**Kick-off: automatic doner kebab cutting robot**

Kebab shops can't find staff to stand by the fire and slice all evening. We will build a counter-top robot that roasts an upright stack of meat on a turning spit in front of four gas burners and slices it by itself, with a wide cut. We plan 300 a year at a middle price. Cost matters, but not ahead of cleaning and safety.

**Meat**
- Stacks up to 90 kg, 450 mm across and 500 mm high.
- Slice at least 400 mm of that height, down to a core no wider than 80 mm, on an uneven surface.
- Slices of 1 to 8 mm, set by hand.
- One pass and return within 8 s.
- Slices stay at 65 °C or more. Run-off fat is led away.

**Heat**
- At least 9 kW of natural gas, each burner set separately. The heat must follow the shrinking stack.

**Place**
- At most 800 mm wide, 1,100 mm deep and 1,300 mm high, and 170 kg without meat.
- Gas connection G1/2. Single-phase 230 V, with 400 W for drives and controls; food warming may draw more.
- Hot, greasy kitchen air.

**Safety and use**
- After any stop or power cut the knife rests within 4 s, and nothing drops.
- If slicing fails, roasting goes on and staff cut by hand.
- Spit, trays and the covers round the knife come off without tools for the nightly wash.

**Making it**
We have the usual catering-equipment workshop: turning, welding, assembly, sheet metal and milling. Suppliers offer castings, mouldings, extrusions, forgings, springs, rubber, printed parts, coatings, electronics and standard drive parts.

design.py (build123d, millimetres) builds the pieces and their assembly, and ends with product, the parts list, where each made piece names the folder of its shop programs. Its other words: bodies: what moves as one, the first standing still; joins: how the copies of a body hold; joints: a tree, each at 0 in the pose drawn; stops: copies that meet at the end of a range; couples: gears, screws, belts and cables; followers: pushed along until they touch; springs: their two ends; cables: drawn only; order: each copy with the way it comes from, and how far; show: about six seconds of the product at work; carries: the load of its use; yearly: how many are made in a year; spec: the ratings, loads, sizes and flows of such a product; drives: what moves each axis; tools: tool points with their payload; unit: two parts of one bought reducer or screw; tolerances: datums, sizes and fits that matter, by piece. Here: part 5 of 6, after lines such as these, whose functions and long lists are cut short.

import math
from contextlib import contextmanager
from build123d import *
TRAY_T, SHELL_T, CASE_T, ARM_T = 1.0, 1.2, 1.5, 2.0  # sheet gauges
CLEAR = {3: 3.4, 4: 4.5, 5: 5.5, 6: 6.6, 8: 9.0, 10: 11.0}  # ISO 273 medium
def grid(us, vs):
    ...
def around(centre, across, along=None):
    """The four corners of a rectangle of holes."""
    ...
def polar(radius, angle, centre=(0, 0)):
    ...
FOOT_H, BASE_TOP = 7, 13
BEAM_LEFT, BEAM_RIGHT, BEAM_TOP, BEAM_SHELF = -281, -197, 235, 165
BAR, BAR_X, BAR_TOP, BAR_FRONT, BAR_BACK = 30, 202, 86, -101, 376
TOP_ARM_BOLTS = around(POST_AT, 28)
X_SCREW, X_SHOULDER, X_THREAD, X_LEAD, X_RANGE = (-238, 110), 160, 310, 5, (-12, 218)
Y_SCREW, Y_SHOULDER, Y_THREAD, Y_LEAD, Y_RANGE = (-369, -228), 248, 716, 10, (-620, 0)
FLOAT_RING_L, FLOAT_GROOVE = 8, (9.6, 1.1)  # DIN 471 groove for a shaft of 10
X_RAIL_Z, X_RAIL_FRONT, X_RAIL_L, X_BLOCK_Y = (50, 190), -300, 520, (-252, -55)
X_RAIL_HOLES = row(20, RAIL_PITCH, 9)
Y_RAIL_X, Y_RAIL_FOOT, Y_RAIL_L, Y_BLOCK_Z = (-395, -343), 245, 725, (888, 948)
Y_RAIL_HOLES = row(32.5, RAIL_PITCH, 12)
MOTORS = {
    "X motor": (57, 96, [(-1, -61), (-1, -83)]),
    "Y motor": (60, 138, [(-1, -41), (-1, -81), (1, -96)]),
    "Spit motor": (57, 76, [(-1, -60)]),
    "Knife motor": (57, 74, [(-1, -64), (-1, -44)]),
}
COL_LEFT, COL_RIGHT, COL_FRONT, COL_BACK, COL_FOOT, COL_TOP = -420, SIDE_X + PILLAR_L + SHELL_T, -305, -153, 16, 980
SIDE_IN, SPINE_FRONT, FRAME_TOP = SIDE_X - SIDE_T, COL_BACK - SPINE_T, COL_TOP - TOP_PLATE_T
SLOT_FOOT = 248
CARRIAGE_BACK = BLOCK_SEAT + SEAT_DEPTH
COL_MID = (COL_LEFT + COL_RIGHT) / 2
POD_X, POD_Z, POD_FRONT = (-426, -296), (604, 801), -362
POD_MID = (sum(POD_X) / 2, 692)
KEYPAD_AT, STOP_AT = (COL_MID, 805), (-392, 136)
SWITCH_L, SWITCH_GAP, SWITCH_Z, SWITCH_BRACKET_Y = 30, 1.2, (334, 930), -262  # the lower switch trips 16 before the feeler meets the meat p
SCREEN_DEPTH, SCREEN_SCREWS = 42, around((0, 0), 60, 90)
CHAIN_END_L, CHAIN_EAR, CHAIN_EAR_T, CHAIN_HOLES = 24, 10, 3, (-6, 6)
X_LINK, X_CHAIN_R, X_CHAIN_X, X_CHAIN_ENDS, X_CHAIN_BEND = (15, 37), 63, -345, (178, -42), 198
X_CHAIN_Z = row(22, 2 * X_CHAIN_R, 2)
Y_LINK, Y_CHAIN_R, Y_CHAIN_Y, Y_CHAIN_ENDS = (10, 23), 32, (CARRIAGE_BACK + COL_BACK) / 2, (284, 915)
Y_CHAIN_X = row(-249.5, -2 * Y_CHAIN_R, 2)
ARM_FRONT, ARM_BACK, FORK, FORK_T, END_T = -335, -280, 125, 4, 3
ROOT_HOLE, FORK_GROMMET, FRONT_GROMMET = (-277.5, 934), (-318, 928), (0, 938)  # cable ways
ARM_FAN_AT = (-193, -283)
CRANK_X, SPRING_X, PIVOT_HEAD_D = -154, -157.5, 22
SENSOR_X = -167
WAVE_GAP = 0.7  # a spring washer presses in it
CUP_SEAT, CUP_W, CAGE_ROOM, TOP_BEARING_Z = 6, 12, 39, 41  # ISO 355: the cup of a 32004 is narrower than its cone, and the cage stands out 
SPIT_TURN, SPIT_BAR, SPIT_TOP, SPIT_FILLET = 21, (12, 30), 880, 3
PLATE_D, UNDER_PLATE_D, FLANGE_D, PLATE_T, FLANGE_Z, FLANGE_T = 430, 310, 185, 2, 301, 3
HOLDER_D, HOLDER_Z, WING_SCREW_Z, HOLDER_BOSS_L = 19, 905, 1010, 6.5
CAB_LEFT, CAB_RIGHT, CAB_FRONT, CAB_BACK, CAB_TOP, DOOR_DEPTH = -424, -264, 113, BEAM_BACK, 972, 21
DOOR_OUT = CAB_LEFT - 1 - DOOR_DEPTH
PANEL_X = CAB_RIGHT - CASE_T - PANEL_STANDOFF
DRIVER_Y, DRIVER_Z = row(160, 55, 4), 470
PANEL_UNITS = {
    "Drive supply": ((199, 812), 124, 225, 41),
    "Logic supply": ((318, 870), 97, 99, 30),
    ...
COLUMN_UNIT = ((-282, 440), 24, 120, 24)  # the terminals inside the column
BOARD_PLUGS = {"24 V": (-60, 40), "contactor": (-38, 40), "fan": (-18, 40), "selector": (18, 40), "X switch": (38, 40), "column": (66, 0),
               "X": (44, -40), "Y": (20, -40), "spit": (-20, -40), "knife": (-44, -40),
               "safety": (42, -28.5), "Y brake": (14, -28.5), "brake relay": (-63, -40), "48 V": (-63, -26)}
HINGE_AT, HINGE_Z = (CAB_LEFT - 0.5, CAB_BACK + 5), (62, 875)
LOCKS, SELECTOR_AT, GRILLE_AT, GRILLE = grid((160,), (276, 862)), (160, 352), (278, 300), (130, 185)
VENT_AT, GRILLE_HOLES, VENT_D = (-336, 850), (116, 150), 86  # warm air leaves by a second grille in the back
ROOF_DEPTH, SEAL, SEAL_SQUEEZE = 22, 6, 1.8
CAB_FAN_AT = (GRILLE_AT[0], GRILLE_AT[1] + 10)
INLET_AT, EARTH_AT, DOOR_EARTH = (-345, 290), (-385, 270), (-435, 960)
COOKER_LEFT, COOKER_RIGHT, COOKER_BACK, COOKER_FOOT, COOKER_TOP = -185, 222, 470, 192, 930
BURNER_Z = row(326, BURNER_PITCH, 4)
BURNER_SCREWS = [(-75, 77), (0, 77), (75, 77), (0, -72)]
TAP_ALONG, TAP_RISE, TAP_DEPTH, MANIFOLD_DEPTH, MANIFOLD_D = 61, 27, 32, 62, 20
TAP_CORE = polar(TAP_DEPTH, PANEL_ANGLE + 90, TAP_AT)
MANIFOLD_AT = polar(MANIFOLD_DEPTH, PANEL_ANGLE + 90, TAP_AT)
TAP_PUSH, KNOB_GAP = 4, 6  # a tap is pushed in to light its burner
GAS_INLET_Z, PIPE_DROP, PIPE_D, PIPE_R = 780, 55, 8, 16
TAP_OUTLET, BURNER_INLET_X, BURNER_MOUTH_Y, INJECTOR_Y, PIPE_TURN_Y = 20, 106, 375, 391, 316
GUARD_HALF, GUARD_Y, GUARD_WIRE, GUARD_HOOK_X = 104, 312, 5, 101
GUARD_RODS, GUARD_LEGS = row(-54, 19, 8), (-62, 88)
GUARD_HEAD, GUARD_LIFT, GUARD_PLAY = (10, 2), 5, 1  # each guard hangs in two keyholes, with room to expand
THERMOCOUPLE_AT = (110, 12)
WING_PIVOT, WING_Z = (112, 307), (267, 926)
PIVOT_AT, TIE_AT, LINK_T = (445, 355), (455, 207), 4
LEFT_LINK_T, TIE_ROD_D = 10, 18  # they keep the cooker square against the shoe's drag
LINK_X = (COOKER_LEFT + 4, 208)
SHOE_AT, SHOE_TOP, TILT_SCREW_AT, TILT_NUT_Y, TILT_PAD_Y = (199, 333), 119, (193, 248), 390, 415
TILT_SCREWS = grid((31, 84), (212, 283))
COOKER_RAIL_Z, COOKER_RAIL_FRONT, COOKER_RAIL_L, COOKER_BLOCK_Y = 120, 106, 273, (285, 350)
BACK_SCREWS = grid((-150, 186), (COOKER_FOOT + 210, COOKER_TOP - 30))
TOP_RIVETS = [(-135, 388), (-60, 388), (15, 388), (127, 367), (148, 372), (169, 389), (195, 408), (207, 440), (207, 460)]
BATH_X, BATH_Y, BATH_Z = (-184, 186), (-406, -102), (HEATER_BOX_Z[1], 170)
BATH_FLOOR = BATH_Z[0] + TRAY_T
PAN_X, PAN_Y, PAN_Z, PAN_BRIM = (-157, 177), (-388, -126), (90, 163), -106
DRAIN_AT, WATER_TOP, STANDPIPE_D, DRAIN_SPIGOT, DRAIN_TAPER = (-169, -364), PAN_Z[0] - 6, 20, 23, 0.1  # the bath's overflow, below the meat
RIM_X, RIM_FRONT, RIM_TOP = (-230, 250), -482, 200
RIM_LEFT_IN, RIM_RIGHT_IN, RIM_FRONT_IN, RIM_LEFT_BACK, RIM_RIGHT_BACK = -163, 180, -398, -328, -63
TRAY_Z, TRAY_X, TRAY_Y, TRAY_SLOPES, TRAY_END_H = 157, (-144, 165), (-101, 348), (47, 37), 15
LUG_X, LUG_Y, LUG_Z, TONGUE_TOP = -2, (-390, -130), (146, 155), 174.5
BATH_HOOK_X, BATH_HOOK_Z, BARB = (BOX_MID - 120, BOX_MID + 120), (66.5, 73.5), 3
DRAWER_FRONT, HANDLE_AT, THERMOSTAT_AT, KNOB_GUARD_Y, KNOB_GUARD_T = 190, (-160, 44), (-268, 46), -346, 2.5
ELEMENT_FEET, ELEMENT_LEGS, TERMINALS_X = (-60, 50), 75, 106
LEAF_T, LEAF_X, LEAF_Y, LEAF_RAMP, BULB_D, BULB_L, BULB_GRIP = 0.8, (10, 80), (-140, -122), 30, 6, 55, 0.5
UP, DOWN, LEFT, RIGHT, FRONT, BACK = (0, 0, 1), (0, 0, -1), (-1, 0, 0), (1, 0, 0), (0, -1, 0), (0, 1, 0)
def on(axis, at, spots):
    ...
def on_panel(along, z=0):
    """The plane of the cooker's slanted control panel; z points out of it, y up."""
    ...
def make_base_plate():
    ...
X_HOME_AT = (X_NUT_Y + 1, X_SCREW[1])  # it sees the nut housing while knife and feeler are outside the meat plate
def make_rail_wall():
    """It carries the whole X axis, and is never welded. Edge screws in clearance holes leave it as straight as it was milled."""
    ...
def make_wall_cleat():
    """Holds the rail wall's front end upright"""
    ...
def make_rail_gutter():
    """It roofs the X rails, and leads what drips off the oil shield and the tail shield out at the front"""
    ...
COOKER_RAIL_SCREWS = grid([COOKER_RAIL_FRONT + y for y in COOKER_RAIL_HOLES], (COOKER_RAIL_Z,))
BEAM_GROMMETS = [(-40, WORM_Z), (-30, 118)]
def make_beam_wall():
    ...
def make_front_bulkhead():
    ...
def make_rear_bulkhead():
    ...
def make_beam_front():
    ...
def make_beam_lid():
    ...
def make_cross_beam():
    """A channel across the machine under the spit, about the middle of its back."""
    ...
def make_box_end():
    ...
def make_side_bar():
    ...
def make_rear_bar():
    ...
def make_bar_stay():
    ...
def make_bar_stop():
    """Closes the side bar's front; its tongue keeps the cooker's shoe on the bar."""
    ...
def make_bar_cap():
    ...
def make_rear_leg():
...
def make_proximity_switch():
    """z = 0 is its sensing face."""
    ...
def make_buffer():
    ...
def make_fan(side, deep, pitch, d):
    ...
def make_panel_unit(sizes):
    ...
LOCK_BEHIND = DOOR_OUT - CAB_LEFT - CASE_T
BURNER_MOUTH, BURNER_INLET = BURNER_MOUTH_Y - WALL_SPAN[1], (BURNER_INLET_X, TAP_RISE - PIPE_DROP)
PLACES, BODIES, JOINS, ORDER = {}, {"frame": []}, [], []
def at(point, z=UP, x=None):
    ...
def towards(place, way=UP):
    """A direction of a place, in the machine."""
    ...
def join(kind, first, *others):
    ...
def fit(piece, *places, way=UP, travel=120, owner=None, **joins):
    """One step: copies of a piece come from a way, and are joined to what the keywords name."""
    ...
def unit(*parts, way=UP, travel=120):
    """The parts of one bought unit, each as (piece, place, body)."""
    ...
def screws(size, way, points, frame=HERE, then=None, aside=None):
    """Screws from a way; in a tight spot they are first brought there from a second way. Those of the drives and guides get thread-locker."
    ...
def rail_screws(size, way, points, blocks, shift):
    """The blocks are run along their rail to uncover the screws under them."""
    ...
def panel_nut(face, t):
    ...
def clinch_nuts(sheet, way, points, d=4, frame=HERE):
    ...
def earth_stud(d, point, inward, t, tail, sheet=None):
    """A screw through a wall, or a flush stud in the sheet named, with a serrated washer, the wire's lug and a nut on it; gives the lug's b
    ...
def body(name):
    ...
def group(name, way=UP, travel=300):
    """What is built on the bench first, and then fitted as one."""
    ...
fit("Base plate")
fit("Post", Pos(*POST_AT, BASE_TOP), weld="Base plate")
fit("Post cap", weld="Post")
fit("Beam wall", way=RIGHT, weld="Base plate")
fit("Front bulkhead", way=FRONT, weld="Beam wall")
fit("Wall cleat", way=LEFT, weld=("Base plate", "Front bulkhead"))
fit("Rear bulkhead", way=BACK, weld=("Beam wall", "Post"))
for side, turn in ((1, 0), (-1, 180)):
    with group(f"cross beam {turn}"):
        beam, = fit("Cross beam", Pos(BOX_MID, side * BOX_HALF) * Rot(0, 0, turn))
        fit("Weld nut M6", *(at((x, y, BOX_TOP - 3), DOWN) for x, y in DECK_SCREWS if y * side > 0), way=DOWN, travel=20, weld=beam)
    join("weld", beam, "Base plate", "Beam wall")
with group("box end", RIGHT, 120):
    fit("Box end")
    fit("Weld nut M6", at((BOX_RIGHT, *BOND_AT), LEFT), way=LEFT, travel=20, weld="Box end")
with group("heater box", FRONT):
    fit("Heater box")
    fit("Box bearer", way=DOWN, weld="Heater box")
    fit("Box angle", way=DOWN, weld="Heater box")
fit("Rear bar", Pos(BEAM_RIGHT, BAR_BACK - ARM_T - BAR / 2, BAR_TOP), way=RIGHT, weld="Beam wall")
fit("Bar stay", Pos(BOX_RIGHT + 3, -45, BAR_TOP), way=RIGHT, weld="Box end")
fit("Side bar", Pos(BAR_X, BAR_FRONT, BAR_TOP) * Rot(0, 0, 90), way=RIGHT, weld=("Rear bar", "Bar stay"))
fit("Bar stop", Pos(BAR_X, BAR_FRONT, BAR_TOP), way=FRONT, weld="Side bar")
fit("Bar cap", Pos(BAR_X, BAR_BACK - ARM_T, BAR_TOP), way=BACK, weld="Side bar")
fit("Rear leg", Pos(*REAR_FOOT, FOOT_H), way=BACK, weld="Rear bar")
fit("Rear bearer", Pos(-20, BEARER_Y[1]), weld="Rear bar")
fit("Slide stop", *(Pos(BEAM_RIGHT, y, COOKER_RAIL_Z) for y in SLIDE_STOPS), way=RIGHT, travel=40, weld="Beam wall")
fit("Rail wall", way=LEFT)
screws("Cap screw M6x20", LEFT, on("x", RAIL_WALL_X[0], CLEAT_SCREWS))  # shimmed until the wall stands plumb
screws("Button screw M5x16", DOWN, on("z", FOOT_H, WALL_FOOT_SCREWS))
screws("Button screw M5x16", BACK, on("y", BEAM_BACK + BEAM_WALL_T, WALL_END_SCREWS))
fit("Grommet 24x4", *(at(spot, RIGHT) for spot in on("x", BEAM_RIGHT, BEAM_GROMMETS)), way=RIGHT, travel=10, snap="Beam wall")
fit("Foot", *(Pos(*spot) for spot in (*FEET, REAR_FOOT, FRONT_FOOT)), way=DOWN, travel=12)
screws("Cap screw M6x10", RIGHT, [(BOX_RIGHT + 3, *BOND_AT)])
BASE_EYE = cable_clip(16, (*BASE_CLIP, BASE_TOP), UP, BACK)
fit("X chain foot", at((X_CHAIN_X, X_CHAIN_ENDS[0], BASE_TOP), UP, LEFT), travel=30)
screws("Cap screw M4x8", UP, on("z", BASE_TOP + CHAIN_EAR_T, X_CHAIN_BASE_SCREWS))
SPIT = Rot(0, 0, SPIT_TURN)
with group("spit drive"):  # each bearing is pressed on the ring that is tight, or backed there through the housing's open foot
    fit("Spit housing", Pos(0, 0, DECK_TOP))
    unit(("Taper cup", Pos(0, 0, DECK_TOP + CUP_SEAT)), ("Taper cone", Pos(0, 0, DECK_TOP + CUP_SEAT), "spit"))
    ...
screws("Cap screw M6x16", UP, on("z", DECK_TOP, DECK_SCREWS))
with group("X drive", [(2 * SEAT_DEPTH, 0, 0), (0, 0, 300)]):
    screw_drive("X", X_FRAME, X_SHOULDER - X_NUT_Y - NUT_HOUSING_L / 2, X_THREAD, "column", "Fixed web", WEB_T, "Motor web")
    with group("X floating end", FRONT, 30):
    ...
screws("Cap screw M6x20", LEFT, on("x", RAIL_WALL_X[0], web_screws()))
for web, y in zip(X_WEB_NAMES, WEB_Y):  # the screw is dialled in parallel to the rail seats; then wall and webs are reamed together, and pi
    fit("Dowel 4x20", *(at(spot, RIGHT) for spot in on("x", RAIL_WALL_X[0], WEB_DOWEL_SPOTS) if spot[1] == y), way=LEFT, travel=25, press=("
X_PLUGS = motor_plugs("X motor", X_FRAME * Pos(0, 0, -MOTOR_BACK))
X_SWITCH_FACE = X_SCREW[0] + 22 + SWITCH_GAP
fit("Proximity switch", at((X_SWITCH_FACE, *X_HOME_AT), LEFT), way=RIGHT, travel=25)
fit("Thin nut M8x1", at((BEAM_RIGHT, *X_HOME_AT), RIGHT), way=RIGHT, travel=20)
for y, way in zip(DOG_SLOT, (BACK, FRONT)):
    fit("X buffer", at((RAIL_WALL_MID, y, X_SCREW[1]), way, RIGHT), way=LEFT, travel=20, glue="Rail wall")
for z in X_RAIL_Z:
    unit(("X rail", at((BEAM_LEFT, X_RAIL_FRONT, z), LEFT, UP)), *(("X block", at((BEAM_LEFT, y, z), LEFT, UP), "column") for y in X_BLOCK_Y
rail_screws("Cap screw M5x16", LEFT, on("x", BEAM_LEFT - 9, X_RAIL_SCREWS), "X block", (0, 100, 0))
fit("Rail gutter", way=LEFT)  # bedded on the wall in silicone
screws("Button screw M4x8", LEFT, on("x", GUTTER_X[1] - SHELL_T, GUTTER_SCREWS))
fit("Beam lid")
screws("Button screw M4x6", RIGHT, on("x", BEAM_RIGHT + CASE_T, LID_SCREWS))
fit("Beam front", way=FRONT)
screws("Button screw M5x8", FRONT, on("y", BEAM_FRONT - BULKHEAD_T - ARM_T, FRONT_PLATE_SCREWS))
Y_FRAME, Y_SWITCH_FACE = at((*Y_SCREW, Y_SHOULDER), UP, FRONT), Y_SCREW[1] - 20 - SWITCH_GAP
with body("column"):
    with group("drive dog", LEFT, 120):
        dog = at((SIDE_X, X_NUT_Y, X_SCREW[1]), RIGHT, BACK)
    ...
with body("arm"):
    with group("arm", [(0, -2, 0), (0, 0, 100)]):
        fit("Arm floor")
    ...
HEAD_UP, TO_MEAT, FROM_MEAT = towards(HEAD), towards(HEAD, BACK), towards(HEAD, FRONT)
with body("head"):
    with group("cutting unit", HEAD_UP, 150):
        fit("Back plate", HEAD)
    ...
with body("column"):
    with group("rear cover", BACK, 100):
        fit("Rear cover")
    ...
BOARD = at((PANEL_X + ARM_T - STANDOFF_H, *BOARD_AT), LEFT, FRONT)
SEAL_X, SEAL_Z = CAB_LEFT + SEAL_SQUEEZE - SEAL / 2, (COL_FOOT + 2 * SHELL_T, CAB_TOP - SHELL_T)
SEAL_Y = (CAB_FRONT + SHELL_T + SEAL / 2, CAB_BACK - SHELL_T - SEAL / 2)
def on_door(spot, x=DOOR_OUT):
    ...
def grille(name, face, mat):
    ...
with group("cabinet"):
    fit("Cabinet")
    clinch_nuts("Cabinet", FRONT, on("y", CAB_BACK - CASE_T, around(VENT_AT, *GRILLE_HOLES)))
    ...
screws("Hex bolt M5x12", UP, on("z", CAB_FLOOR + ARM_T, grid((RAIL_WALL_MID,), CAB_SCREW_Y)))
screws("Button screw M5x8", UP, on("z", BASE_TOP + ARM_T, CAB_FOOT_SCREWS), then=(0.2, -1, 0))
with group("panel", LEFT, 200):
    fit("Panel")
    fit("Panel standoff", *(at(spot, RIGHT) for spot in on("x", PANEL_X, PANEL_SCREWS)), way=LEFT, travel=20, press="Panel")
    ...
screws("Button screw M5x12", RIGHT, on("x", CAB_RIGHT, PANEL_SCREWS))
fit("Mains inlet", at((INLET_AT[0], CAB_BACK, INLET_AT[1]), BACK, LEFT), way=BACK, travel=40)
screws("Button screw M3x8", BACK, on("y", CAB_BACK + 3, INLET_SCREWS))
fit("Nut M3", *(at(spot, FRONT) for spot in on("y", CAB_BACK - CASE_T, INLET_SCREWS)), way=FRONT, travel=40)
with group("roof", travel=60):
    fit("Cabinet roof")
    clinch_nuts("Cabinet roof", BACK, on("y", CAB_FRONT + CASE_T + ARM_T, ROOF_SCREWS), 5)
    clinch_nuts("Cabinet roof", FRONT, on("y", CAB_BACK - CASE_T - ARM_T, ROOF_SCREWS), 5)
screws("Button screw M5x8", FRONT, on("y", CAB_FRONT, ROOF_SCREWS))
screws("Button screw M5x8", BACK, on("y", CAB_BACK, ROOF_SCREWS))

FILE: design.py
with body("door"), group("door", [(0, 12, 0), (-200, 0, 0)]):
    fit("Door")
    clinch_nuts("Door", RIGHT, on("x", DOOR_OUT + SHELL_T, around(GRILLE_AT, *GRILLE_HOLES)))
    clinch_nuts("Door", FRONT, on("y", CAB_BACK - SHELL_T, hinge_screws(-1)))
    DOOR_LUG = earth_stud(5, (DOOR_EARTH[0], CAB_FRONT, DOOR_EARTH[1]), BACK, SHELL_T, DOWN)
    fit("Cabinet fan", at((DOOR_OUT + SHELL_T, *CAB_FAN_AT), RIGHT, BACK), way=RIGHT)
    screws("Button screw M4x8", LEFT, on("x", DOOR_OUT, around(CAB_FAN_AT, 82.5)))
    grille("door grille", on_door(GRILLE_AT), "Filter")
    fit("Door seal", *(Pos(SEAL_X, y, SEAL_Z[0]) for y in SEAL_Y), way=RIGHT, travel=20, glue="Door")
    fit("Door top seal", at((SEAL_X, SEAL_Y[0] + SEAL / 2, SEAL_Z[1] - SEAL / 2), BACK, RIGHT), way=RIGHT, travel=20, glue="Door")
    unit(("Selector", on_door(SELECTOR_AT)), ("Selector knob", on_door(SELECTOR_AT), "selector"), way=LEFT, travel=60)
    panel_nut(on_door(SELECTOR_AT), SHELL_T)
    for k, spot in enumerate(LOCKS, 1):
        unit(("Lock", on_door(spot)), ("Lock barrel", on_door(spot), f"lock {k}"), way=LEFT, travel=40)
        panel_nut(on_door(spot), SHELL_T)
        with body(f"lock {k}"):
            fit("Lock cam", on_door(spot), way=RIGHT, travel=20)
            screws("Button screw M5x8", DOWN, [(0, 0, LOCK_BEHIND - 3)], on_door(spot))
for z in HINGE_Z:
    unit(("Hinge leaf", Pos(*HINGE_AT, z)), ("Door leaf", Pos(*HINGE_AT, z) * Rot(0, 180, 0), "door"), way=BACK, travel=30)
screws("Button screw M4x10", BACK, on("y", CAB_BACK + 4, hinge_screws(1)))
with body("door"):
    screws("Button screw M4x10", BACK, on("y", CAB_BACK + 4, hinge_screws(-1)))

# The cooker's carriage, and the tray under it
unit(("Cooker rail", at((BEAM_RIGHT, COOKER_RAIL_FRONT, COOKER_RAIL_Z), RIGHT, DOWN)),
     *(("Cooker block", at((BEAM_RIGHT, y, COOKER_RAIL_Z), RIGHT, DOWN), "cooker slide") for y in COOKER_BLOCK_Y), way=RIGHT, travel=40)
rail_screws("Cap screw M3x10", RIGHT, on("x", BEAM_RIGHT + 5.5, COOKER_RAIL_SCREWS), "Cooker block", (0, -145, 0))
with body("cooker slide"):
    fit("Left link", way=UP, travel=300)
    screws("Washer screw M3x14", RIGHT, on("x", LINK_X[0] + LEFT_LINK_T, COOKER_BLOCK_SCREWS))
    with group("right link", [(-25, 0, 0), (0, 0, 120)]):
        fit("Shoe", Pos(*SHOE_AT, BAR_TOP))
        fit("Shoe hook", way=LEFT, travel=40, weld="Shoe")
        fit("Shoe pad", Pos(*SHOE_AT, BAR_TOP), way=DOWN, travel=10, glue="Shoe")
        fit("Right link", travel=20)
        screws("Cap screw M6x16", UP, [(*SHOE_AT, SHOE_TOP + LINK_T)])
    fit("Tie rod", *(at((LINK_X[0] + LEFT_LINK_T, *spot), RIGHT) for spot in (PIVOT_AT, TIE_AT)), way=BACK)
with group("rear tray"):
    fit("Rear tray", TRAY)
    fit("Tray back", TRAY, way=towards(TRAY, BACK), weld="Rear tray")
    fit("Tray front", TRAY, way=towards(TRAY, FRONT), weld="Rear tray")
    fit("Spout", TRAY, way=towards(TRAY, FRONT), weld=("Rear tray", "Tray front"))
    fit("Tray collar", TRAY * Pos(0, 0, TRAY_Z + TRAY_T), weld="Rear tray")
join("rests", "Rear tray", "Front bearer", "Rear bearer")

# The cooker
TAPS = [on_panel(TAP_ALONG, z + TAP_RISE).location for z in BURNER_Z]
PANEL_OUT, TAP_COPY = towards(TAPS[0]), (3, 2, 1, 4)
with body("cooker"):
    with group("cooker", travel=400):
        fit("Burner wall")
        with group("right shell", FRONT, 200):
            fit("Right shell")
            fit("Pivot doubler", at((COOKER_RIGHT - SHELL_T, *PIVOT_AT), LEFT, FRONT), way=LEFT, travel=10, weld="Right shell")
            fit("Heat shield", way=towards(TAPS[0], DOWN), travel=40, weld="Right shell")
        with group("left shell", FRONT, 200):
            fit("Left shell")
            fit("Pivot doubler", at((COOKER_LEFT + SHELL_T, *PIVOT_AT), RIGHT, BACK), way=RIGHT, travel=10, weld="Left shell")
        join("weld", "Burner wall", "Right shell", "Left shell")
        with group("tilt bracket", [-Vector(PANEL_OUT) * 56, (0, 120, 0)]):
            fit("Tilt bracket")
            clinch_nuts("Tilt bracket", DOWN, on("z", -SHELL_T - 3, TILT_SCREWS), frame=on_panel(0).location)
            fit("Weld nut M8", at((TILT_SCREW_AT[0], TILT_NUT_Y, TILT_SCREW_AT[1]), BACK, UP), way=BACK, weld="Tilt bracket")
        fit("Cooker bottom", way=DOWN, weld=("Right shell", "Left shell", "Burner wall"))
        with group("cooker top"):
            fit("Cooker top")
            fit("Top stiffener", way=DOWN)
            fit("Rivet", *(Pos(*spot, COOKER_TOP) for spot in TOP_RIVETS), travel=8)
        join("weld", "Cooker top", "Right shell", "Left shell", "Burner wall")
        screws("Button screw M4x8", UP, [(*spot, 0) for spot in TILT_SCREWS], on_panel(0).location)
        for side in (1, -1):
            pivot = Pos(side * WING_PIVOT[0], WING_PIVOT[1])
            with group(f"wing bracket {side + 2}", FRONT):
                bracket, = fit("Wing bracket", pivot)
                fit("Lock nut M5", pivot * at((0, 0, WING_Z[0] - 2 * ARM_T), DOWN, RIGHT), way=DOWN, weld=bracket)
            join("weld", bracket, "Cooker bottom")
        fit("Cover rest", way=FRONT, weld="Cooker bottom")
        fit("Drip bearer", Pos(-70), Pos(70), way=FRONT, weld="Cover rest")
        for side in (-1, 1):
            clinch_nuts("Left shell" if side < 0 else "Right shell", FRONT, on("y", COOKER_BACK - SHELL_T, [s for s in BACK_SCREWS if s[0] * side > 0]))
        probes = [(THERMOCOUPLE_AT[0], z + THERMOCOUPLE_AT[1]) for z in BURNER_Z]
        fit("Thermocouple", *(at(spot, FRONT, RIGHT) for spot in on("y", WALL_SPAN[0], probes)), way=FRONT, travel=60)
        fit("Thin nut M6", *(at(spot, BACK, UP) for spot in on("y", WALL_SPAN[1], probes)), way=BACK, travel=160)
        with group("manifold", [-Vector(PANEL_OUT) * 22, (-30, 10, 0), (0, 160, 0)]):
            fit("Manifold", at((*MANIFOLD_AT, 0), UP, PANEL_OUT))
            fit("Manifold plug", Pos(*MANIFOLD_AT, SHELL_Z[0]), way=DOWN, travel=30, weld="Manifold")
            fit("Manifold plug", at((*MANIFOLD_AT, SHELL_Z[1]), DOWN), travel=30, weld="Manifold")
            fit("Gas inlet", at((*MANIFOLD_AT, GAS_INLET_Z), BACK, RIGHT), way=BACK, travel=20, weld="Manifold")
            for k in (2, 1, 0, 3):
                tap, _ = unit(("Gas tap", TAPS[k]), ("Tap plug", TAPS[k], f"tap {k + 1}"), way=UP if k == 3 else DOWN, travel=520)
                join("clamp", tap, "Manifold")  # its saddle is split, and is screwed on from the front over a gasket
            for z in BURNER_Z:
                with group(f"gas pipe at {z}", DOWN, 15):  # its upper nut is tightened on the tap here, on the bench
                    pipe, = fit("Gas pipe", Pos(*TAP_CORE, z + TAP_RISE))
                    for end in (at((*TAP_CORE, z + TAP_RISE - TAP_OUTLET), DOWN, RIGHT), at((BURNER_INLET_X, BURNER_MOUTH_Y, z + BURNER_INLET[1]), FRONT, UP)):
                        fit("Union nut", end, way=towards(end, DOWN), travel=15)
                        fit("Olive", end, way=towards(end, DOWN), travel=15, crimp=pipe)  # swaged onto the pipe by its nut, in a setting block
        screws("Button screw M6x10", UP, [(*MANIFOLD_AT, COOKER_TOP)])
        screws("Button screw M6x10", DOWN, [(*MANIFOLD_AT, COOKER_FOOT)])
        for k, z in enumerate(BURNER_Z):
            # its union nut is tightened from the open back, by a crowfoot on an extension; then all unions are leak tested
            unit(("Burner", Pos(0, WALL_SPAN[1], z)), ("Plaque", Pos(0, WALL_SPAN[1], z)), way=BACK, travel=180)
            screws("Button screw M4x6", FRONT, on("y", WALL_SPAN[0], [(x, z + rise) for x, rise in BURNER_SCREWS]))
            fit("Gas knob", TAPS[k] * Pos(0, 0, KNOB_GAP), way=PANEL_OUT, travel=20, owner=f"tap {k + 1}", press=f"Tap plug-{TAP_COPY[k]}")  # a spring clip on the flat
        for k, z in enumerate(BURNER_Z):
            over_prongs = [(0, -4.5, 0), (0, 0, 45)] if k == 0 else []
            with group(f"guard at {z}", [(0, 0, GUARD_LIFT), *over_prongs, (0, -60, 0)]):
                hooks = fit("Guard hook", Pos(-GUARD_HOOK_X, 0, z), Pos(GUARD_HOOK_X, 0, z))
                fit("Guard bar", *(at((0, GUARD_Y, z + rise), RIGHT) for rise in GUARD_RODS), way=FRONT, travel=20, weld=hooks)
            for hook in hooks:
                join("rests", hook, "Burner wall")
        fit("Drip tray", way=[(0, 0, 9), (0, -90, 0)], rests=("Cover rest", "Drip bearer-1", "Drip bearer-2"))
        for side, name in ((1, "Right wing"), (-1, "Left wing")):
            pivot = Pos(side * WING_PIVOT[0], WING_PIVOT[1])
            with body(name.lower()), group(name.lower(), FRONT):
                fit(name)
                for z, way in ((WING_Z[0] - ARM_T, DOWN), (WING_Z[1], UP)):
                    fit("Wing tab", pivot * (Pos(0, 0, z) if side > 0 else Pos(0, 0, z + ARM_T) * Rot(0, 180, 0)), way=way, weld=name)
            fit("Wing pin", pivot * Pos(0, 0, COOKER_TOP), travel=15, rests="Cooker top")
            for piece, rise in (("Wave washer M5", 0.1), ("Button screw M5x12", WAVE_GAP)):
                fit(piece, pivot * Pos(0, 0, WING_Z[0] + rise), way=[(0, 0, 17), (-30 * side, -1, 0), (0, -80, 0)])
    with body("cooker slide"):
        for name, x, side in (("Left bush", LINK_X[0], LEFT), ("Right bush", LINK_X[1] + LINK_T, RIGHT)):
            fit(name, *(at((x, *spot), side) for spot in (PIVOT_AT, TIE_AT)), way=side, travel=15)
            screws("Button screw M8x25", side, on("x", x + side[0] * (BUSH_REACH[name] + 1), (PIVOT_AT, TIE_AT)))
    fit("Star knob", at((TILT_SCREW_AT[0], TILT_PAD_Y, TILT_SCREW_AT[1]), FRONT, RIGHT), way=FRONT, travel=90, owner="tilt knob")
    fit("Cooker back", way=BACK)
    screws("Button screw M4x8", BACK, on("y", COOKER_BACK + TRAY_T, BACK_SCREWS))

# The heater drawer, the bath and its trays
THERMOSTAT = at((DRAWER_FRONT + ARM_T, *THERMOSTAT_AT), RIGHT, UP)
with body("drawer"), group("drawer", RIGHT, 400):
    fit("Drawer")
    fit("Drawer front", way=RIGHT, weld="Drawer")
    fit("Knob guard", way=FRONT, weld="Drawer front")
    fit("Clinch stud M4x8", *(Pos(*spot, DRAWER_Z) for spot in ELEMENT_STUDS + TERMINAL_STUDS), way=DOWN, travel=12, press="Drawer")
    with group("sensor", travel=60):
        fit("Sensor leaf")
        fit("Thermostat bulb", at(BULB_AT, RIGHT), way=BACK, travel=25, clamp="Sensor leaf")
    join("weld", "Sensor leaf", "Drawer")
    fit("Element", Pos(0, ELEMENT_Y, DRAWER_FLOOR))
    fit("Nut M4", *(Pos(*spot, DRAWER_FLOOR + 1.5) for spot in ELEMENT_STUDS), travel=40)
    fit("Handle", at((DRAWER_FRONT + ARM_T, *HANDLE_AT), RIGHT, BACK), way=RIGHT)
    screws("Button screw M6x10", LEFT, on("x", DRAWER_FRONT, HANDLE_SCREWS))
    unit(("Thermostat", THERMOSTAT), ("Thermostat spindle", THERMOSTAT, "thermostat"), way=[(-20, 0, 0), (0, 0, 60)])
    fit("Thin nut M10x1", THERMOSTAT, way=RIGHT, travel=25)
    fit("Thermostat knob", THERMOSTAT * Pos(0, 0, 6), way=RIGHT, travel=20, owner="thermostat", press="Thermostat spindle")  # a spring clip on the flat
    fit("Gland", at((CORD_AT[0], DRAWER_Y[1], CORD_AT[1]), BACK), way=BACK, travel=15)
    fit("Thin nut M12x1.5", at((CORD_AT[0], DRAWER_Y[1] - TRAY_T, CORD_AT[1]), FRONT), way=FRONT, travel=15)
    DRAWER_LUG = earth_stud(4, (*DRAWER_EARTH, DRAWER_Z), UP, TRAY_T, RIGHT, "Drawer")
    fit("Terminal cover", travel=60)
    fit("Nut M4", *(Pos(*spot, DRAWER_FLOOR + TRAY_T) for spot in TERMINAL_STUDS), travel=40)
PLUG_AT = (80, 135, 18)
fit("Plug", at(PLUG_AT, RIGHT, BACK), way=RIGHT, travel=200)
with group("bath", [(0, 0, BARB + 1), (0, -30, 0), (0, 0, 120)]):
    fit("Bath")
    for x, way in ((BATH_X[0], LEFT), (BATH_X[1] - TRAY_T, RIGHT)):
        fit("Bath end", Pos(x), way=way, weld="Bath")
    fit("Drain", Pos(*DRAIN_AT, BATH_FLOOR), way=DOWN, travel=10, weld="Bath")
    fit("Bath ledge", Pos(12, -345), Pos(12, -150), weld="Bath")
    fit("Bath hook", *(Pos(x) for x in BATH_HOOK_X), way=BACK, weld="Bath")
    fit("Rim lug", Pos(LUG_X, BATH_Y[0]), way=FRONT, weld="Bath")
    fit("Rim lug", *(Pos(BATH_X[1], y) * Rot(0, 0, 90) for y in LUG_Y), way=RIGHT, weld="Bath end-2")
join("rests", "Bath", "Heater box")
fit("Standpipe", Pos(*DRAIN_AT, BATH_FLOOR), rests="Drain")
with group("meat pan", travel=120):
    fit("Meat pan")
    fit("Tall pan end", Pos(PAN_X[0]), way=LEFT, weld="Meat pan")
    fit("Pan end", Pos(PAN_X[1] - TRAY_T), way=RIGHT, weld="Meat pan")
join("rests", "Meat pan", "Bath ledge-1", "Bath ledge-2")
fit("Strainer", rests="Meat pan")
fit("Pan lid", rests="Meat pan")
fit("Oil shield", way=[(0, 0, 4), (0, -440, 0)], rests=("Beam lid", "Rear tray"))


def dam(x, y, run):
    slope = Vector(run, 0, RIM_TOP - RIM_KNEE).normalized()
    return at(Vector(x, y, RIM_KNEE) + slope * 14, FRONT if run > 0 else BACK, slope)


def tongue(name):
    """From a rim's knee out to where its underside meets a tongue's top."""
    slope = math.atan2(RIM_TOP - RIM_KNEE, RIM_RUNS[name])
    return (TONGUE_TOP - RIM_KNEE + TRAY_T / math.cos(slope)) / math.tan(slope)


with body("rims"), group("rims", travel=100):
    fit("Front rim", Pos(RIM_LEFT_IN, RIM_FRONT_IN))
    fit("Right rim", Pos(RIM_RIGHT_IN, RIM_FRONT_IN) * Rot(0, 0, 90), way=BACK, weld="Front rim")
    fit("Left rim", Pos(RIM_LEFT_IN, RIM_LEFT_BACK) * Rot(0, 0, -90), way=BACK, weld="Front rim")
    fit("Rim dam", dam(RIM_RIGHT_IN, RIM_RIGHT_BACK, RIM_RUNS["Right rim"]), weld="Right rim")
    fit("Rim dam", dam(RIM_LEFT_IN, RIM_LEFT_BACK - TRAY_T, -RIM_RUNS["Left rim"]), weld="Left rim")
    fit("Rim tongue", Pos(LUG_X, RIM_FRONT_IN - tongue("Front rim")), way=DOWN, travel=40, weld="Front rim")
    fit("Rim tongue", *(Pos(RIM_RIGHT_IN + tongue("Right rim"), y) * Rot(0, 0, 90) for y in LUG_Y), way=DOWN, travel=40, weld="Right rim")

# The spit and its top holder
with body("spit"):
    with group("spit", travel=60):
        fit("Socket", SPIT)
        fit("Spit bar", SPIT * Pos(0, 0, FLANGE_Z), weld="Socket")
        fit("Spit flange", SPIT * Pos(0, 0, FLANGE_Z), travel=600, weld="Socket")
        fit("Spit tip", Pos(0, 0, SPIT_TOP), weld="Spit bar")
    join("rests", "Socket", "Drive ball-1", "Drive ball-2")
fit("Under plate", SPIT * Pos(0, 0, FLANGE_Z + FLANGE_T), travel=640, owner="under plate")
fit("Meat plate", SPIT * Pos(0, 0, FLANGE_Z + FLANGE_T + PLATE_T), travel=640, owner="meat plate")
with group("top arm", travel=60):
    fit("Top arm")
    fit("Holder bush", Pos(0, 0, BUSH_Z), weld="Top arm")
    fit("Holder boss", at((HOLDER_D / 2 + 0.2, 0, WING_SCREW_Z), RIGHT), way=RIGHT, travel=10, weld="Holder bush")
screws("Hex bolt M6x16", UP, on("z", BUSH_Z, TOP_ARM_BOLTS))
fit("Holder", Pos(0, 0, HOLDER_Z), travel=140, owner="holder")
fit("Wing screw", at((HOLDER_D / 2 - 0.05, 0, WING_SCREW_Z), RIGHT, UP), way=RIGHT, travel=12, owner="holder screw")


# Rails
#   230 V 3.4 A   inlet with switch and fuse, then the breaker; it feeds the logic supply, and the drive supply through the contactor
#   48 V 12.5 A   drive supply, by the terminal strip to the four drivers; the board senses it by the lead "48 V sense"
#   24 V 3.2 A    logic supply, to the main board, which makes 5 V for its controller and the angle sensor
#   24 V, safe    through the safety relay, which watches both contacts of the stop switch; after a stop or a power cut
#                 it stays off until the keypad's power key is pressed. It feeds the contactor, the Y brake and the brake relay
#   230 V 2.8 A   the bath heater's own cord, through a two-pole thermostat with cut-out, whose bulb lies under the bath's floor
# Loads and inputs
#   X motor 4 A and its encoder                    stepper driver 1, "X motor" and "X encoder"
#   Y motor 4.5 A and its encoder                  stepper driver 2, "Y motor" and "Y encoder"
#   spit motor 3 A                                 stepper driver 3, "spit motor"; the selector runs it from a timer, and disables the other drivers
#   knife motor 5 A, 12 A peak                     knife driver, by "knife phases" to the brake relay, then "knife motor"
#   its Hall sensors, five cores                   knife driver, "knife Hall"
#   brake relay 0.04 A                             board output, "brake coil"; let go, it puts the knife's phases on the resistor, which stops it in 2.4 s.
#                                                  It lets go whenever the knife driver is off: normal stop, alarm, selector, dead controller, stop switch
#   lower Y switch, normally closed                board, and from there by "Y signals" to the limit input of driver 2: with the switch tripped or dead,
#                                                  the driver takes no step down unless the X switch shows the knife outside the meat plate
#   contactor coil 0.15 A                          board output, "coil"
#   Y brake 0.25 A                                 board output in series with the brake output of driver 2, "Y brake": it sets when that driver is dead
#   stop switch, keypad, screen, both Y switches,
#   angle sensor, brake, arm fan and tail fan      board, by the 37-core "harness" to the column terminals, and a lead to each
#   safety relay, X switch, selector, cabinet fan  board, a lead to each
# The leads in the two energy chains are high-flex TPE cable, good for a bend of five diameters.

CABLES = {}
BLACK, GREY, EARTH, LIVE, DRIVE = "black rubber", "grey rubber", "#7fae2e rubber", "#7a4a2a rubber", "#b8281e rubber"


def cable(name, d, finish, *way, bend=3.5):
    """A cable along a line of corners, rounded to so many diameters, or to a corner's fourth number;
    a name among them is the body that carries the next ones."""
    owners, corners, radii, owner = [], [], [], "frame"
    for item in way:
        if isinstance(item, str):
            owner = item
        else:
            x, y, z, radius = (*item, bend * d)[:4]
            owners.append(owner)
            corners.append(Vector(x, y, z))
            radii.append(radius)
    legs = [b - a for a, b in zip(corners, corners[1:])]
    through = [(owners[0], corners[0], legs[0])]
    for owner, here, radius, before, after in zip(owners[1:], corners[1:], radii[1:], legs, legs[1:]):
        back = radius * math.tan(math.radians(before.get_angle(after)) / 2)
        through += [(owner, here - before.normalized() * back, before), (owner, here + after.normalized() * back, after)]
    through.append((owners[-1], corners[-1], legs[-1]))
    points = [[owner, [round(v, 1) for v in spot], [round(v, 3) for v in leg.normalized()]] for owner, spot, leg in through]
    CABLES[name] = {"d": d, "finish": finish, "through": [p for p, last in zip(points, [None, *points]) if not last or math.dist(p[1], last[1]) > 0.5]}


def terminal(name, y=0, z=0):
    (mid_y, mid_z), _, _, depth = PANEL_UNITS[name]
    return (PANEL_X - depth, mid_y + y, mid_z + z)


def driver(k, z):
    return (PANEL_X - 76, DRIVER_Y[k] - 6, DRIVER_Z + z)


def plug(name):
    return tuple((BOARD * Pos(*BOARD_PLUGS[name], 1.6) * Pos(0, 2.5)).position)


def out(spot, x):
    return (x, *spot[1:])


def jumper(name, d, finish, start, end, x):
    """From one unit of the panel to another, in a plane in front of them."""
    cable(name, d, finish, start, out(start, x), out(end, x), end)


INLET_Y = CAB_BACK - 28
cable("mains", 5, LIVE, (INLET_AT[0], INLET_Y, 300), (INLET_AT[0], 343, 300), (-372, 352, 400), out(terminal("Breaker", 0, -30), -372), terminal("Breaker", 0, -30))
cable("earth", 3, EARTH, (INLET_AT[0], INLET_Y, 275), (INLET_AT[0], 350, 275), (EARTH_AT[0], 350, CABINET_LUG[2]), CABINET_LUG)
cable("door earth", 3, EARTH, CABINET_LUG, (EARTH_AT[0], 366, CABINET_LUG[2]), (-405, 362, 400), (-405, 362, 930), "door", (DOOR_EARTH[0], 320, DOOR_LUG[2]), DOOR_LUG)
jumper("logic mains", 5, LIVE, terminal("Breaker", 8, 30), terminal("Logic supply", 36, -40), -370)
jumper("contactor mains", 5, LIVE, terminal("Breaker", -8, 30), terminal("Contactor", 0, 20), -370)
jumper("drive mains", 5, LIVE, terminal("Contactor", 0, -20), terminal("Drive supply", 40, -95), -358)
DUCT_X, DUCT_Y, RAIL_ENDS = -349, CAB_FRONT + 11, (terminal("Drive supply", -10, -95), terminal("Terminal strip", -54))
cable("48 V", 5, DRIVE, RAIL_ENDS[0], out(RAIL_ENDS[0], DUCT_X), *((DUCT_X, DUCT_Y, end[2]) for end in RAIL_ENDS), out(RAIL_ENDS[1], DUCT_X), RAIL_ENDS[1])
jumper("24 V", 4, DRIVE, terminal("Logic supply", -30, -40), plug("24 V"), -366)
jumper("coil", 3.5, GREY, plug("contactor"), terminal("Contactor", -16), -350)
for k, axis in enumerate(("X", "Y", "spit", "knife")):
    jumper(f"{axis} supply", 4, DRIVE, terminal("Terminal strip", 24 * k - 30), driver(k, -39), -372)
    jumper(f"{axis} signals", 3.5, GREY, plug(axis), driver(k, 36), -370)
jumper("safety relay", 6, GREY, plug("safety"), terminal("Safety relay", 0, -35), -418)
jumper("48 V sense", 3.5, DRIVE, terminal("Terminal strip", 54), plug("48 V"), -382)
jumper("Y brake", 3.5, GREY, plug("Y brake"), driver(1, 25), -380)
jumper("brake coil", 3.5, GREY, plug("brake relay"), terminal("Brake relay", 0, 30), -362)
jumper("knife phases", 5.5, BLACK, driver(3, -20), terminal("Brake relay", 0, 15), -378)
jumper("brake resistor", 4, DRIVE, terminal("Brake relay", 0, -30), terminal("Brake resistor"), -362)
cable("cabinet fan", 3.5, BLACK, plug("fan"), out(plug("fan"), -395), (-400, 355, 480), "door", (-432, 330, 420), (-432, 310, 380), (-432, 310, CAB_FAN_AT[1] + 46))
cable("selector", 3.5, GREY, plug("selector"), out(plug("selector"), -400), (-405, 348, 480), "door", (-425, 300, 430), (-415, SELECTOR_AT[0], 400), (-415, SELECTOR_AT[0], SELECTOR_AT[1] + 11))


def to_foot(start, x, y):
    """From the panel down through the cabinet's floor."""
    return [start, out(start, x), (x, start[1], 400), (x, y, 280)]


cable("X motor", 6, BLACK, *to_foot(driver(0, -20), -380, 326), (-308, 356, 190), out(X_PLUGS[0], -308), X_PLUGS[0])
cable("X encoder", 4, GREY, *to_foot(driver(0, 14), -388, 326), (-300, 362, 190), out(X_PLUGS[1], -300), X_PLUGS[1])
SPIT_WAY = BEAM_GROMMETS[0]
cable("spit motor", 6, BLACK, *to_foot(driver(2, -20), -380, 338), (-310, 368, 190), (-310, 318, 64), (-236, 318, 64), (-236, 250, SPIT_WAY[1]), (-236, *SPIT_WAY),
      (SPIT_PLUG[0], *SPIT_WAY), SPIT_PLUG)
cable("X switch", 3.5, GREY, *to_foot(plug("X switch"), -392, 332), (-296, 368, 190), (-296, 300, 68), (-215, 300, 68), (-211, -30, 68), (-211, -30, 118),
      (-168, -30, 118), (-168, *X_HOME_AT), (X_SWITCH_FACE + SWITCH_L, *X_HOME_AT))


def x_chain(x):
    return [(x, X_CHAIN_BEND + X_CHAIN_R, z, X_CHAIN_R) for z in X_CHAIN_Z]


def y_chain(y):
    return ["arm", *((x, y, Y_CHAIN_ENDS[1] + CHAIN_END_L / 2 + Y_CHAIN_R, Y_CHAIN_R) for x in Y_CHAIN_X)]


cable("X chain", X_LINK[0], "black plastic", (X_CHAIN_X, X_CHAIN_ENDS[0] + CHAIN_END_L / 2, X_CHAIN_Z[0]), *x_chain(X_CHAIN_X),
      "column", (X_CHAIN_X, X_CHAIN_ENDS[1] + CHAIN_END_L / 2, X_CHAIN_Z[1]))
cable("Y chain", Y_LINK[0], "black plastic", "column", (Y_CHAIN_X[0], Y_CHAIN_Y, Y_CHAIN_ENDS[0] + CHAIN_END_L / 2), *y_chain(Y_CHAIN_Y),
      (Y_CHAIN_X[1], Y_CHAIN_Y, Y_CHAIN_ENDS[1] + CHAIN_END_L / 2))


def to_column(start, place, lane, x, z):
    """From the panel down to its place in the clip on the base, round into its lane of the X chain, and on to the spine's window."""
    eye, lane, turn = BASE_EYE + Vector(place[0], 0, place[1]), X_CHAIN_X + lane, X_CHAIN_ENDS[0] - 48
    return [start, out(start, -388), (-388, start[1], 390), (eye.X, 350, 290), (eye.X, 362, 180), (eye.X, 362, eye.Z), (eye.X, turn, eye.Z), (lane, turn, X_CHAIN_Z[0]),
            *x_chain(lane), "column", (lane, X_CHAIN_ENDS[1] - 26, X_CHAIN_Z[1]), (x, -125, z), (x, -145, z)]


LOW_END, HIGH_END = (COLUMN_UNIT[0][1] + side * COLUMN_UNIT[2] / 2 for side in (-1, 1))
cable("Y motor", 6, BLACK, *to_column(driver(1, -20), (-2.6, 3.9), -8, *Y_PLUGS[0][::2]), Y_PLUGS[0], bend=3.1)
cable("Y encoder", 4, GREY, *to_column(driver(1, 14), (-5.6, -1), -13.5, *Y_PLUGS[1][::2]), Y_PLUGS[1])
cable("harness", 8, GREY, *to_column(plug("column"), (0.2, -3.8), 10, -346, 90), (-346, -165, 90), (-330, -200, 90), (-330, -282, 90), (-331, -282, LOW_END), bend=3.1)


def to_arm(lane, x, z):
    """Over the side plate into its lane of the Y chain, and from the chain's other end round and through the arm's root."""
    y, low = Y_CHAIN_Y + lane, Y_CHAIN_ENDS[1] - 32
    return [(-329, y - 3.5, 226), (-308, y - 3.5, SLOT_FOOT - 1), (Y_CHAIN_X[0], y, SLOT_FOOT - 1), *y_chain(y), (Y_CHAIN_X[1], y, low), (x, y, low), (x, y, z), (x, -235, z)]


cable("knife motor", 5.5, BLACK, *to_column(terminal("Brake relay", 0, -12), (4.4, 2.2), -1.8, -356, 110), (-352, -176, 110), (-329, Y_CHAIN_Y + 3, 165), *to_arm(6.5, -277.5, 937)[:-1],
      (-277.5, -262, 937), (-170, *FORK_GROMMET), (-100, *FORK_GROMMET), (-45, -300, FRONT_GROMMET[1]), (0, -300, FRONT_GROMMET[1]), (0, -348, FRONT_GROMMET[1]),
      "head", Vector(KNIFE_PLUG) - Vector(HEAD_UP) * 20, KNIFE_PLUG, bend=3.1)
HALL_Z = (FORK_GROMMET[1] + 4.8, FRONT_GROMMET[1] + 4.8)
cable("knife Hall", 3.5, GREY, *to_column(driver(3, 14), (1.8, 5.8), 3.5, -349, 103), (-345, -178, 103), (-329, Y_CHAIN_Y - 2.3, 150), *to_arm(1.2, -273, 935.3)[:-1],
      (-273, -258, 935.3), (-170, FORK_GROMMET[0], HALL_Z[0]), (-100, FORK_GROMMET[0], HALL_Z[0]), (-45, -300, HALL_Z[1]), (0, -300, HALL_Z[1]), (0, -345, HALL_Z[1]),
      "head", Vector(HALL_PLUG) - Vector(HEAD_UP) * 14, HALL_PLUG, bend=3.1)
for name, lane, x, end in (("angle sensor", -3, -279.5, [(-225, -248, 925), (SENSOR_X - 5, -248, 925)]), ("arm fan", -7.2, -275.5, [(-245, -270, 918), (ARM_FAN_AT[0] - 20, -270, 916)])):
    way = to_arm(lane, x, 931.5)
    cable(name, 3.5, BLACK, "column", (-329, way[0][1] - 99, LOW_END), (-329, way[0][1] - 99, 190), (-329, way[0][1], 190), *way, *end)
for name, z, end in zip(("lower Y switch", "upper Y switch"), SWITCH_Z, (LOW_END + 40, HIGH_END - 40)):
    cable(name, 3.5, GREY, "column", (Y_SCREW[0], Y_SWITCH_FACE - SWITCH_L, z), (Y_SCREW[0], -293, z), (Y_SCREW[0], -293, end), (SIDE_IN - COLUMN_UNIT[3], -288, end))
cable("brake", 3.5, BLACK, "column", (-340, -288, LOW_END), (-340, -288, 260), (Y_SCREW[0], -292, 200), (Y_SCREW[0], -292, Y_PLUGS[2][2]), Y_PLUGS[2])
cable("stop switch", 4, DRIVE, "column", (-338, -292, LOW_END), (-338, -292, 290), (STOP_AT[0], -276, 200), (STOP_AT[0], -276, STOP_AT[1] + 11))
cable("tail fan", 3.5, BLACK, "column", (-328, -290, LOW_END), (-328, -290, 140), (-328, -190, 140), (-350, -175, 140), (-350, -120, 140), (-392, -80, 125), (-392, TAIL_FAN_AT[0] - 30, 125))
cable("screen", 5, GREY, "column", (-334, -278, HIGH_END), (-334, -278, 540), (COL_MID, -278, 620), (COL_MID, -278, POD_MID[1]), (COL_MID, POD_FRONT + SCREEN_DEPTH, POD_MID[1]))
cable("keypad", 1, GREY, "column", (-326, -290, HIGH_END), (-326, -290, 740), (COL_MID, -290, 800), (COL_MID, -290, KEYPAD_AT[1] + 30), (COL_MID, COL_FRONT, KEYPAD_AT[1] + 30))

for k, z in enumerate(BURNER_Z):
    x, rise = THERMOCOUPLE_AT
    cable(f"thermocouple {k + 1}", 2, "copper", "cooker", (x, WALL_SPAN[0] + 16, z + rise), (x, 360, z + rise), *((TAPS[k] * Pos(u, 0, -20)).position for u in (-32, -10)))

cable("heater live", 2.5, LIVE, "drawer", (DRAWER_FRONT - 30, THERMOSTAT_AT[0] - 8, ELEMENT_Z), (147, THERMOSTAT_AT[0] - 8, ELEMENT_Z), (147, ELEMENT_Y - ELEMENT_LEGS, ELEMENT_Z), (135, ELEMENT_Y - ELEMENT_LEGS, ELEMENT_Z))
cable("heater neutral", 2.5, "#2a52b8 rubber", "drawer", (DRAWER_FRONT - 30, THERMOSTAT_AT[0] + 8, ELEMENT_Z), (147, THERMOSTAT_AT[0] + 8, ELEMENT_Z), (147, ELEMENT_Y + ELEMENT_LEGS, ELEMENT_Z), (135, ELEMENT_Y + ELEMENT_LEGS, ELEMENT_Z))
cable("heater earth", 2.5, EARTH, "drawer", (163, THERMOSTAT_AT[0] + 18, 38), (163, DRAWER_LUG[1], DRAWER_LUG[2]), DRAWER_LUG)
BULB_END, CAPILLARY_Z = (BULB_AT[0] + BULB_L, *BULB_AT[1:]), DRAWER_FLOOR + 1.2
cable("capillary", 1.2, "copper", "drawer", BULB_END, out(BULB_END, LEAF_X[1] - 3), (LEAF_X[1] - 3, BULB_AT[1], CAPILLARY_Z), (182, BULB_AT[1], CAPILLARY_Z),
      (182, -215, CAPILLARY_Z), (182, -235, THERMOSTAT_AT[1]), (182, THERMOSTAT_AT[0] + 18, THERMOSTAT_AT[1]))
COIL_AT, COIL_R, COIL_Z, COIL_TURNS = (232, -26), 73, (50, 26), 3
CABLES["heater cord"] = {"d": 6.5, "finish": BLACK, "through": [
    ["drawer", [CORD_AT[0], THERMOSTAT_AT[0] + 18, CORD_AT[1]], BACK], ["drawer", [CORD_AT[0], DRAWER_Y[1] + 22, CORD_AT[1]], BACK],
    *(["frame", [*polar(COIL_R, 180 - turn, COIL_AT), COIL_Z[0] + (COIL_Z[1] - COIL_Z[0]) * turn / (360 * COIL_TURNS)], [*polar(1, 90 - turn), 0]] for turn in range(0, 360 * COIL_TURNS + 1, 45)),
    ["frame", [COIL_AT[0] - COIL_R, 90, PLUG_AT[2]], BACK], ["frame", [PLUG_AT[0] + 34, *PLUG_AT[1:]], LEFT]]}


def copies(name, piece):
    return [place * piece for place in PLACES[name]]


if __name__ == "__main__":
    assembly = Compound(children=[
        *copies("Base plate", make_base_plate()),  # Base plate
        *copies("Rail wall", make_rail_wall()),  # Rail wall
        *copies("Post", make_post()),  # Post
        *copies("Post cap", make_post_cap()),  # Post cap
        *copies("Beam wall", make_beam_wall()),  # Beam wall
        *copies("Wall cleat", make_wall_cleat()),  # Wall cleat
        *copies("Rail gutter", make_rail_gutter()),  # Rail gutter
        *copies("Front bulkhead", make_front_bulkhead()),  # Front bulkhead
        *copies("Rear bulkhead", make_rear_bulkhead()),  # Rear bulkhead
        *copies("Cross beam", make_cross_beam()),  # Cross beam
        *copies("Weld nut M6", make_nut(6, 11, 5)),  # Weld nut M6
        *copies("Box end", make_box_end()),  # Box end
        *copies("Heater box", make_heater_box()),  # Heater box
        *copies("Box bearer", make_box_bearer()),  # Box bearer
        *copies("Box angle", make_box_angle()),  # Box angle
        *copies("Rear bar", make_rear_bar()),  # Rear bar
        *copies("Bar stay", make_bar_stay()),  # Bar stay
        *copies("Side bar", make_side_bar()),  # Side bar
        *copies("Bar stop", make_bar_stop()),  # Bar stop
        *copies("Bar cap", make_bar_cap()),  # Bar cap
        *copies("Rear leg", make_rear_leg()),  # Rear leg
        *copies("Rear bearer", make_rear_bearer()),  # Rear bearer
        *copies("Slide stop", make_slide_stop()),  # Slide stop
        *copies("Grommet 24x4", make_grommet(24, 4)),  # Grommet 24x4
        *copies("Foot", make_foot()),  # Foot
        *copies("Cap screw M6x10", make_screw("Cap screw", 6, 10)),  # Cap screw M6x10
        *copies("Cable clip 16", make_cable_clip(16)),  # Cable clip 16
        *copies("Cap screw M4x8", make_screw("Cap screw", 4, 8)),  # Cap screw M4x8
        *copies("X chain foot", make_chain_end(*X_LINK[::-1], X_CHAIN_Z[0] - BASE_TOP, 2.5, CLEAR[4])),  # X chain foot
        *copies("Gearbox", make_gearbox()),  # Gearbox
        *copies("Worm wheel", make_worm_wheel()),  # Worm wheel
        *copies("Worm", make_worm()),  # Worm
        *copies("Spit motor", make_motor(*MOTORS["Spit motor"])),  # Spit motor
        *copies("Spit rotor", make_rotor(76)),  # Spit rotor
        *copies("Cap screw M4x12", make_screw("Cap screw", 4, 12)),  # Cap screw M4x12
        *copies("Motor plug", make_motor_plug()),  # Motor plug
        *copies("Deck", make_deck()),  # Deck
        *copies("Front bearer", make_front_bearer()),  # Front bearer
        *copies("Spit housing", make_spit_housing()),  # Spit housing
        *copies("Cap screw M6x25", make_screw("Cap screw", 6, 25)),  # Cap screw M6x25
        *copies("Spit shaft", make_spit_shaft()),  # Spit shaft
        *copies("Taper cup", make_sleeve(30.06, 42, CUP_W)),  # Taper cup
        *copies("Taper cone", make_sleeve(20, 30, 15)),  # Taper cone
        *copies("Circlip", make_circlip(19, 24.2, 1.2, (3, 11.8), 4.4, 2)),  # Circlip
        *copies("Key", make_key()),  # Key
        *copies("Bearing spacer", make_bearing_spacer()),  # Bearing spacer
        *copies("Outer ring 6905", make_sleeve(31.06, 42, 9)),  # Outer ring 6905
        *copies("Inner ring 6905", make_sleeve(25, 31, 9)),  # Inner ring 6905
        *copies("Spit seal", make_sleeve(25, 42, 7)),  # Spit seal
        *copies("Hub", make_hub()),  # Hub
        *copies("Dowel 6x50", make_sleeve(0, 6, 50)),  # Dowel 6x50
        *copies("Hub cap", make_hub_cap()),  # Hub cap
        *copies("Set screw M5x8", make_screw("Set screw", 5, 8)),  # Set screw M5x8
        *copies("Drive ball", make_ball(10)),  # Drive ball
        *copies("Centre ball", make_ball(8)),  # Centre ball
        *copies("Cap screw M6x16", make_screw("Cap screw", 6, 16)),  # Cap screw M6x16
        *copies("X ball screw", make_ball_screw(X_THREAD)),  # X ball screw
        *copies("X ball nut", make_ball_nut(50)),  # X ball nut
        *copies("X nut housing", make_x_nut_housing()),  # X nut housing
        *copies("Cap screw M5x16", make_screw("Cap screw", 5, 16)),  # Cap screw M5x16

        *copies("Fixed web", make_fixed_web()),  # Fixed web
        *copies("Fixed unit", make_fixed_unit()),  # Fixed unit
        *copies("Fixed sleeve", make_fixed_sleeve()),  # Fixed sleeve
        *copies("Cap screw M4x20", make_screw("Cap screw", 4, 20)),  # Cap screw M4x20
        *copies("Motor web", make_motor_web()),  # Motor web
        *copies("X motor", make_motor(*MOTORS["X motor"])),  # X motor
        *copies("X rotor", make_rotor(96)),  # X rotor
        *copies("Screw coupling", make_coupling(*SCREW_COUPLING_SIZE, (10, 8))),  # Screw coupling
        *copies("Cap screw M3x10", make_screw("Cap screw", 3, 10)),  # Cap screw M3x10
        *copies("Floating web", make_floating_web()),  # Floating web
        *copies("Floating unit", make_floating_unit()),  # Floating unit
        *copies("Floating ring", make_sleeve(10, 16, FLOAT_RING_L)),  # Floating ring
        *copies("Cap screw M4x16", make_screw("Cap screw", 4, 16)),  # Cap screw M4x16
        *copies("Screw circlip", make_circlip(FLOAT_GROOVE[0], 13, 1, (2, 6.2), 3.2, 1.5)),  # Screw circlip
        *copies("Dowel 4x20", make_sleeve(0, 4, 20)),  # Dowel 4x20
        *copies("Proximity switch", make_proximity_switch()),  # Proximity switch
        *copies("Limit switch", make_proximity_switch()),  # Limit switch
        *copies("Thin nut M8x1", make_nut(8, 13, 4)),  # Thin nut M8x1
        *copies("X buffer", make_x_buffer()),  # X buffer
        *copies("X rail", make_rail(20, 15.5, X_RAIL_L, X_RAIL_HOLES, 5)),  # X rail
        *copies("X block", make_rail_block(42, 28, 69, (20, 15.5), 5, around((0, 0), 32))),  # X block
        *copies("Beam lid", make_beam_lid()),  # Beam lid
        *copies("Button screw M4x6", make_screw("Button screw", 4, 6)),  # Button screw M4x6
        *copies("Beam front", make_beam_front()),  # Beam front
        *copies("Button screw M5x8", make_screw("Button screw", 5, 8)),  # Button screw M5x8
        *copies("Drive dog", make_drive_dog()),  # Drive dog
        *copies("Dowel 5x12", make_sleeve(0, 5, 12)),  # Dowel 5x12
        *copies("Side plate", make_side_plate()),  # Side plate
        *copies("Spine", make_spine()),  # Spine
        *copies("Cap screw M5x20", make_screw("Cap screw", 5, 20)),  # Cap screw M5x20
        *copies("Buffer bracket", make_buffer_bracket()),  # Buffer bracket
        *copies("Guard rod", make_guard_rod()),  # Guard rod
        *copies("Buffer", make_buffer()),  # Buffer
        *copies("Cap screw M6x20", make_screw("Cap screw", 6, 20)),  # Cap screw M6x20
        *copies("X chain head", make_chain_end(*X_LINK, SIDE_IN - X_CHAIN_X, 2.5, CLEAR[4])),  # X chain head
        *copies("Cap screw M6x60", make_screw("Cap screw", 6, 60)),  # Cap screw M6x60
        *copies("Y rail", make_rail(15, 12.5, Y_RAIL_L, Y_RAIL_HOLES, 4)),  # Y rail
        *copies("Y block", make_rail_block(34, 24, 40, (15, 12.5), 4, grid((-13, 13), (0,)))),  # Y block
        *copies("Carriage", make_carriage()),  # Carriage
        *copies("Y chain end", make_chain_end(*Y_LINK, Y_CHAIN_Y - CARRIAGE_BACK, 1.5, 4)),  # Y chain end
        *copies("Cap screw M4x14", make_screw("Cap screw", 4, 14)),  # Cap screw M4x14
        *copies("Y ball screw", make_ball_screw(Y_THREAD)),  # Y ball screw
        *copies("Y ball nut", make_ball_nut(57)),  # Y ball nut
        *copies("Y nut housing", make_y_nut_housing()),  # Y nut housing
        *copies("Fixed shelf", make_fixed_shelf()),  # Fixed shelf
        *copies("Motor shelf", make_motor_shelf()),  # Motor shelf
        *copies("Y motor", make_motor(*MOTORS["Y motor"])),  # Y motor
        *copies("Y rotor", make_rotor(138)),  # Y rotor
        *copies("Cap screw M5x60", make_screw("Cap screw", 5, 60)),  # Cap screw M5x60
        *copies("Switch bracket", make_switch_bracket()),  # Switch bracket
        *copies("Cap screw M4x10", make_screw("Cap screw", 4, 10)),  # Cap screw M4x10
        *copies("Cover bracket", make_cover_bracket()),  # Cover bracket
        *copies("Clinch nut M4", make_clinch_nut(4, 7.9, 2)),  # Clinch nut M4
        *copies("Column terminals", make_panel_unit(COLUMN_UNIT)),  # Column terminals
        *copies("Arm floor", make_arm_floor()),  # Arm floor
        *copies("Arm front", make_arm_front()),  # Arm front
        *copies("Fork plate", make_fork_plate()),  # Fork plate
        *copies("Dowel 6x40", make_sleeve(0, 6, 40)),  # Dowel 6x40
        *copies("Spring pin 3x36", make_spring_pin(36, -FORK - SPRING_X)),  # Spring pin 3x36
        *copies("Arm flank", make_arm_flank()),  # Arm flank
        *copies("Arm back", make_arm_back()),  # Arm back
        *copies("Arm top", make_arm_top()),  # Arm top
        *copies("Arm root", make_arm_root()),  # Arm root
        *copies("Arm end", make_arm_end()),  # Arm end
        *copies("Plunger barrel", make_plunger_barrel()),  # Plunger barrel
        *copies("Strip holder", make_strip_holder()),  # Strip holder
        *copies("Splash strip", make_splash_strip()),  # Splash strip
        *copies("Pedestal", make_pedestal()),  # Pedestal
        *copies("Weld nut M4", make_nut(4, 9, 3.5)),  # Weld nut M4
        *copies("Pedestal end", make_pedestal_end()),  # Pedestal end
        *copies("Thickness nut", make_thickness_nut()),  # Thickness nut
        *copies("Grommet 16x4", make_grommet(16, 4)),  # Grommet 16x4
        *copies("Grommet 16x2", make_grommet(16, 2)),  # Grommet 16x2
        *copies("Pivot housing", make_pivot_housing()),  # Pivot housing
        *copies("Outer ring 686", make_sleeve(8.3, 13, 5)),  # Outer ring 686
        *copies("Inner ring 686", make_sleeve(6, 8.24, 5)),  # Inner ring 686
        *copies("Feeler pivot", make_feeler_pivot()),  # Feeler pivot
        *copies("Dowel 3x7", make_sleeve(0, 3, 7)),  # Dowel 3x7
        *copies("Shim ring", make_sleeve(6.1, 8, 1)),  # Shim ring
        *copies("Feeler crank", make_feeler_crank()),  # Feeler crank
        *copies("Spring pin 3x12", make_spring_pin(12, CRANK_X + 6 - SPRING_X)),  # Spring pin 3x12
        *copies("Set screw M3x4", make_screw("Set screw", 3, 4)),  # Set screw M3x4
        *copies("Magnet", make_sleeve(0, 6, 3)),  # Magnet
        *copies("Feeler spring", make_feeler_spring()),  # Feeler spring
        *copies("Hatch", make_hatch()),  # Hatch
        *copies("Arm fan", make_fan(40, 10, 32, 3)),  # Arm fan
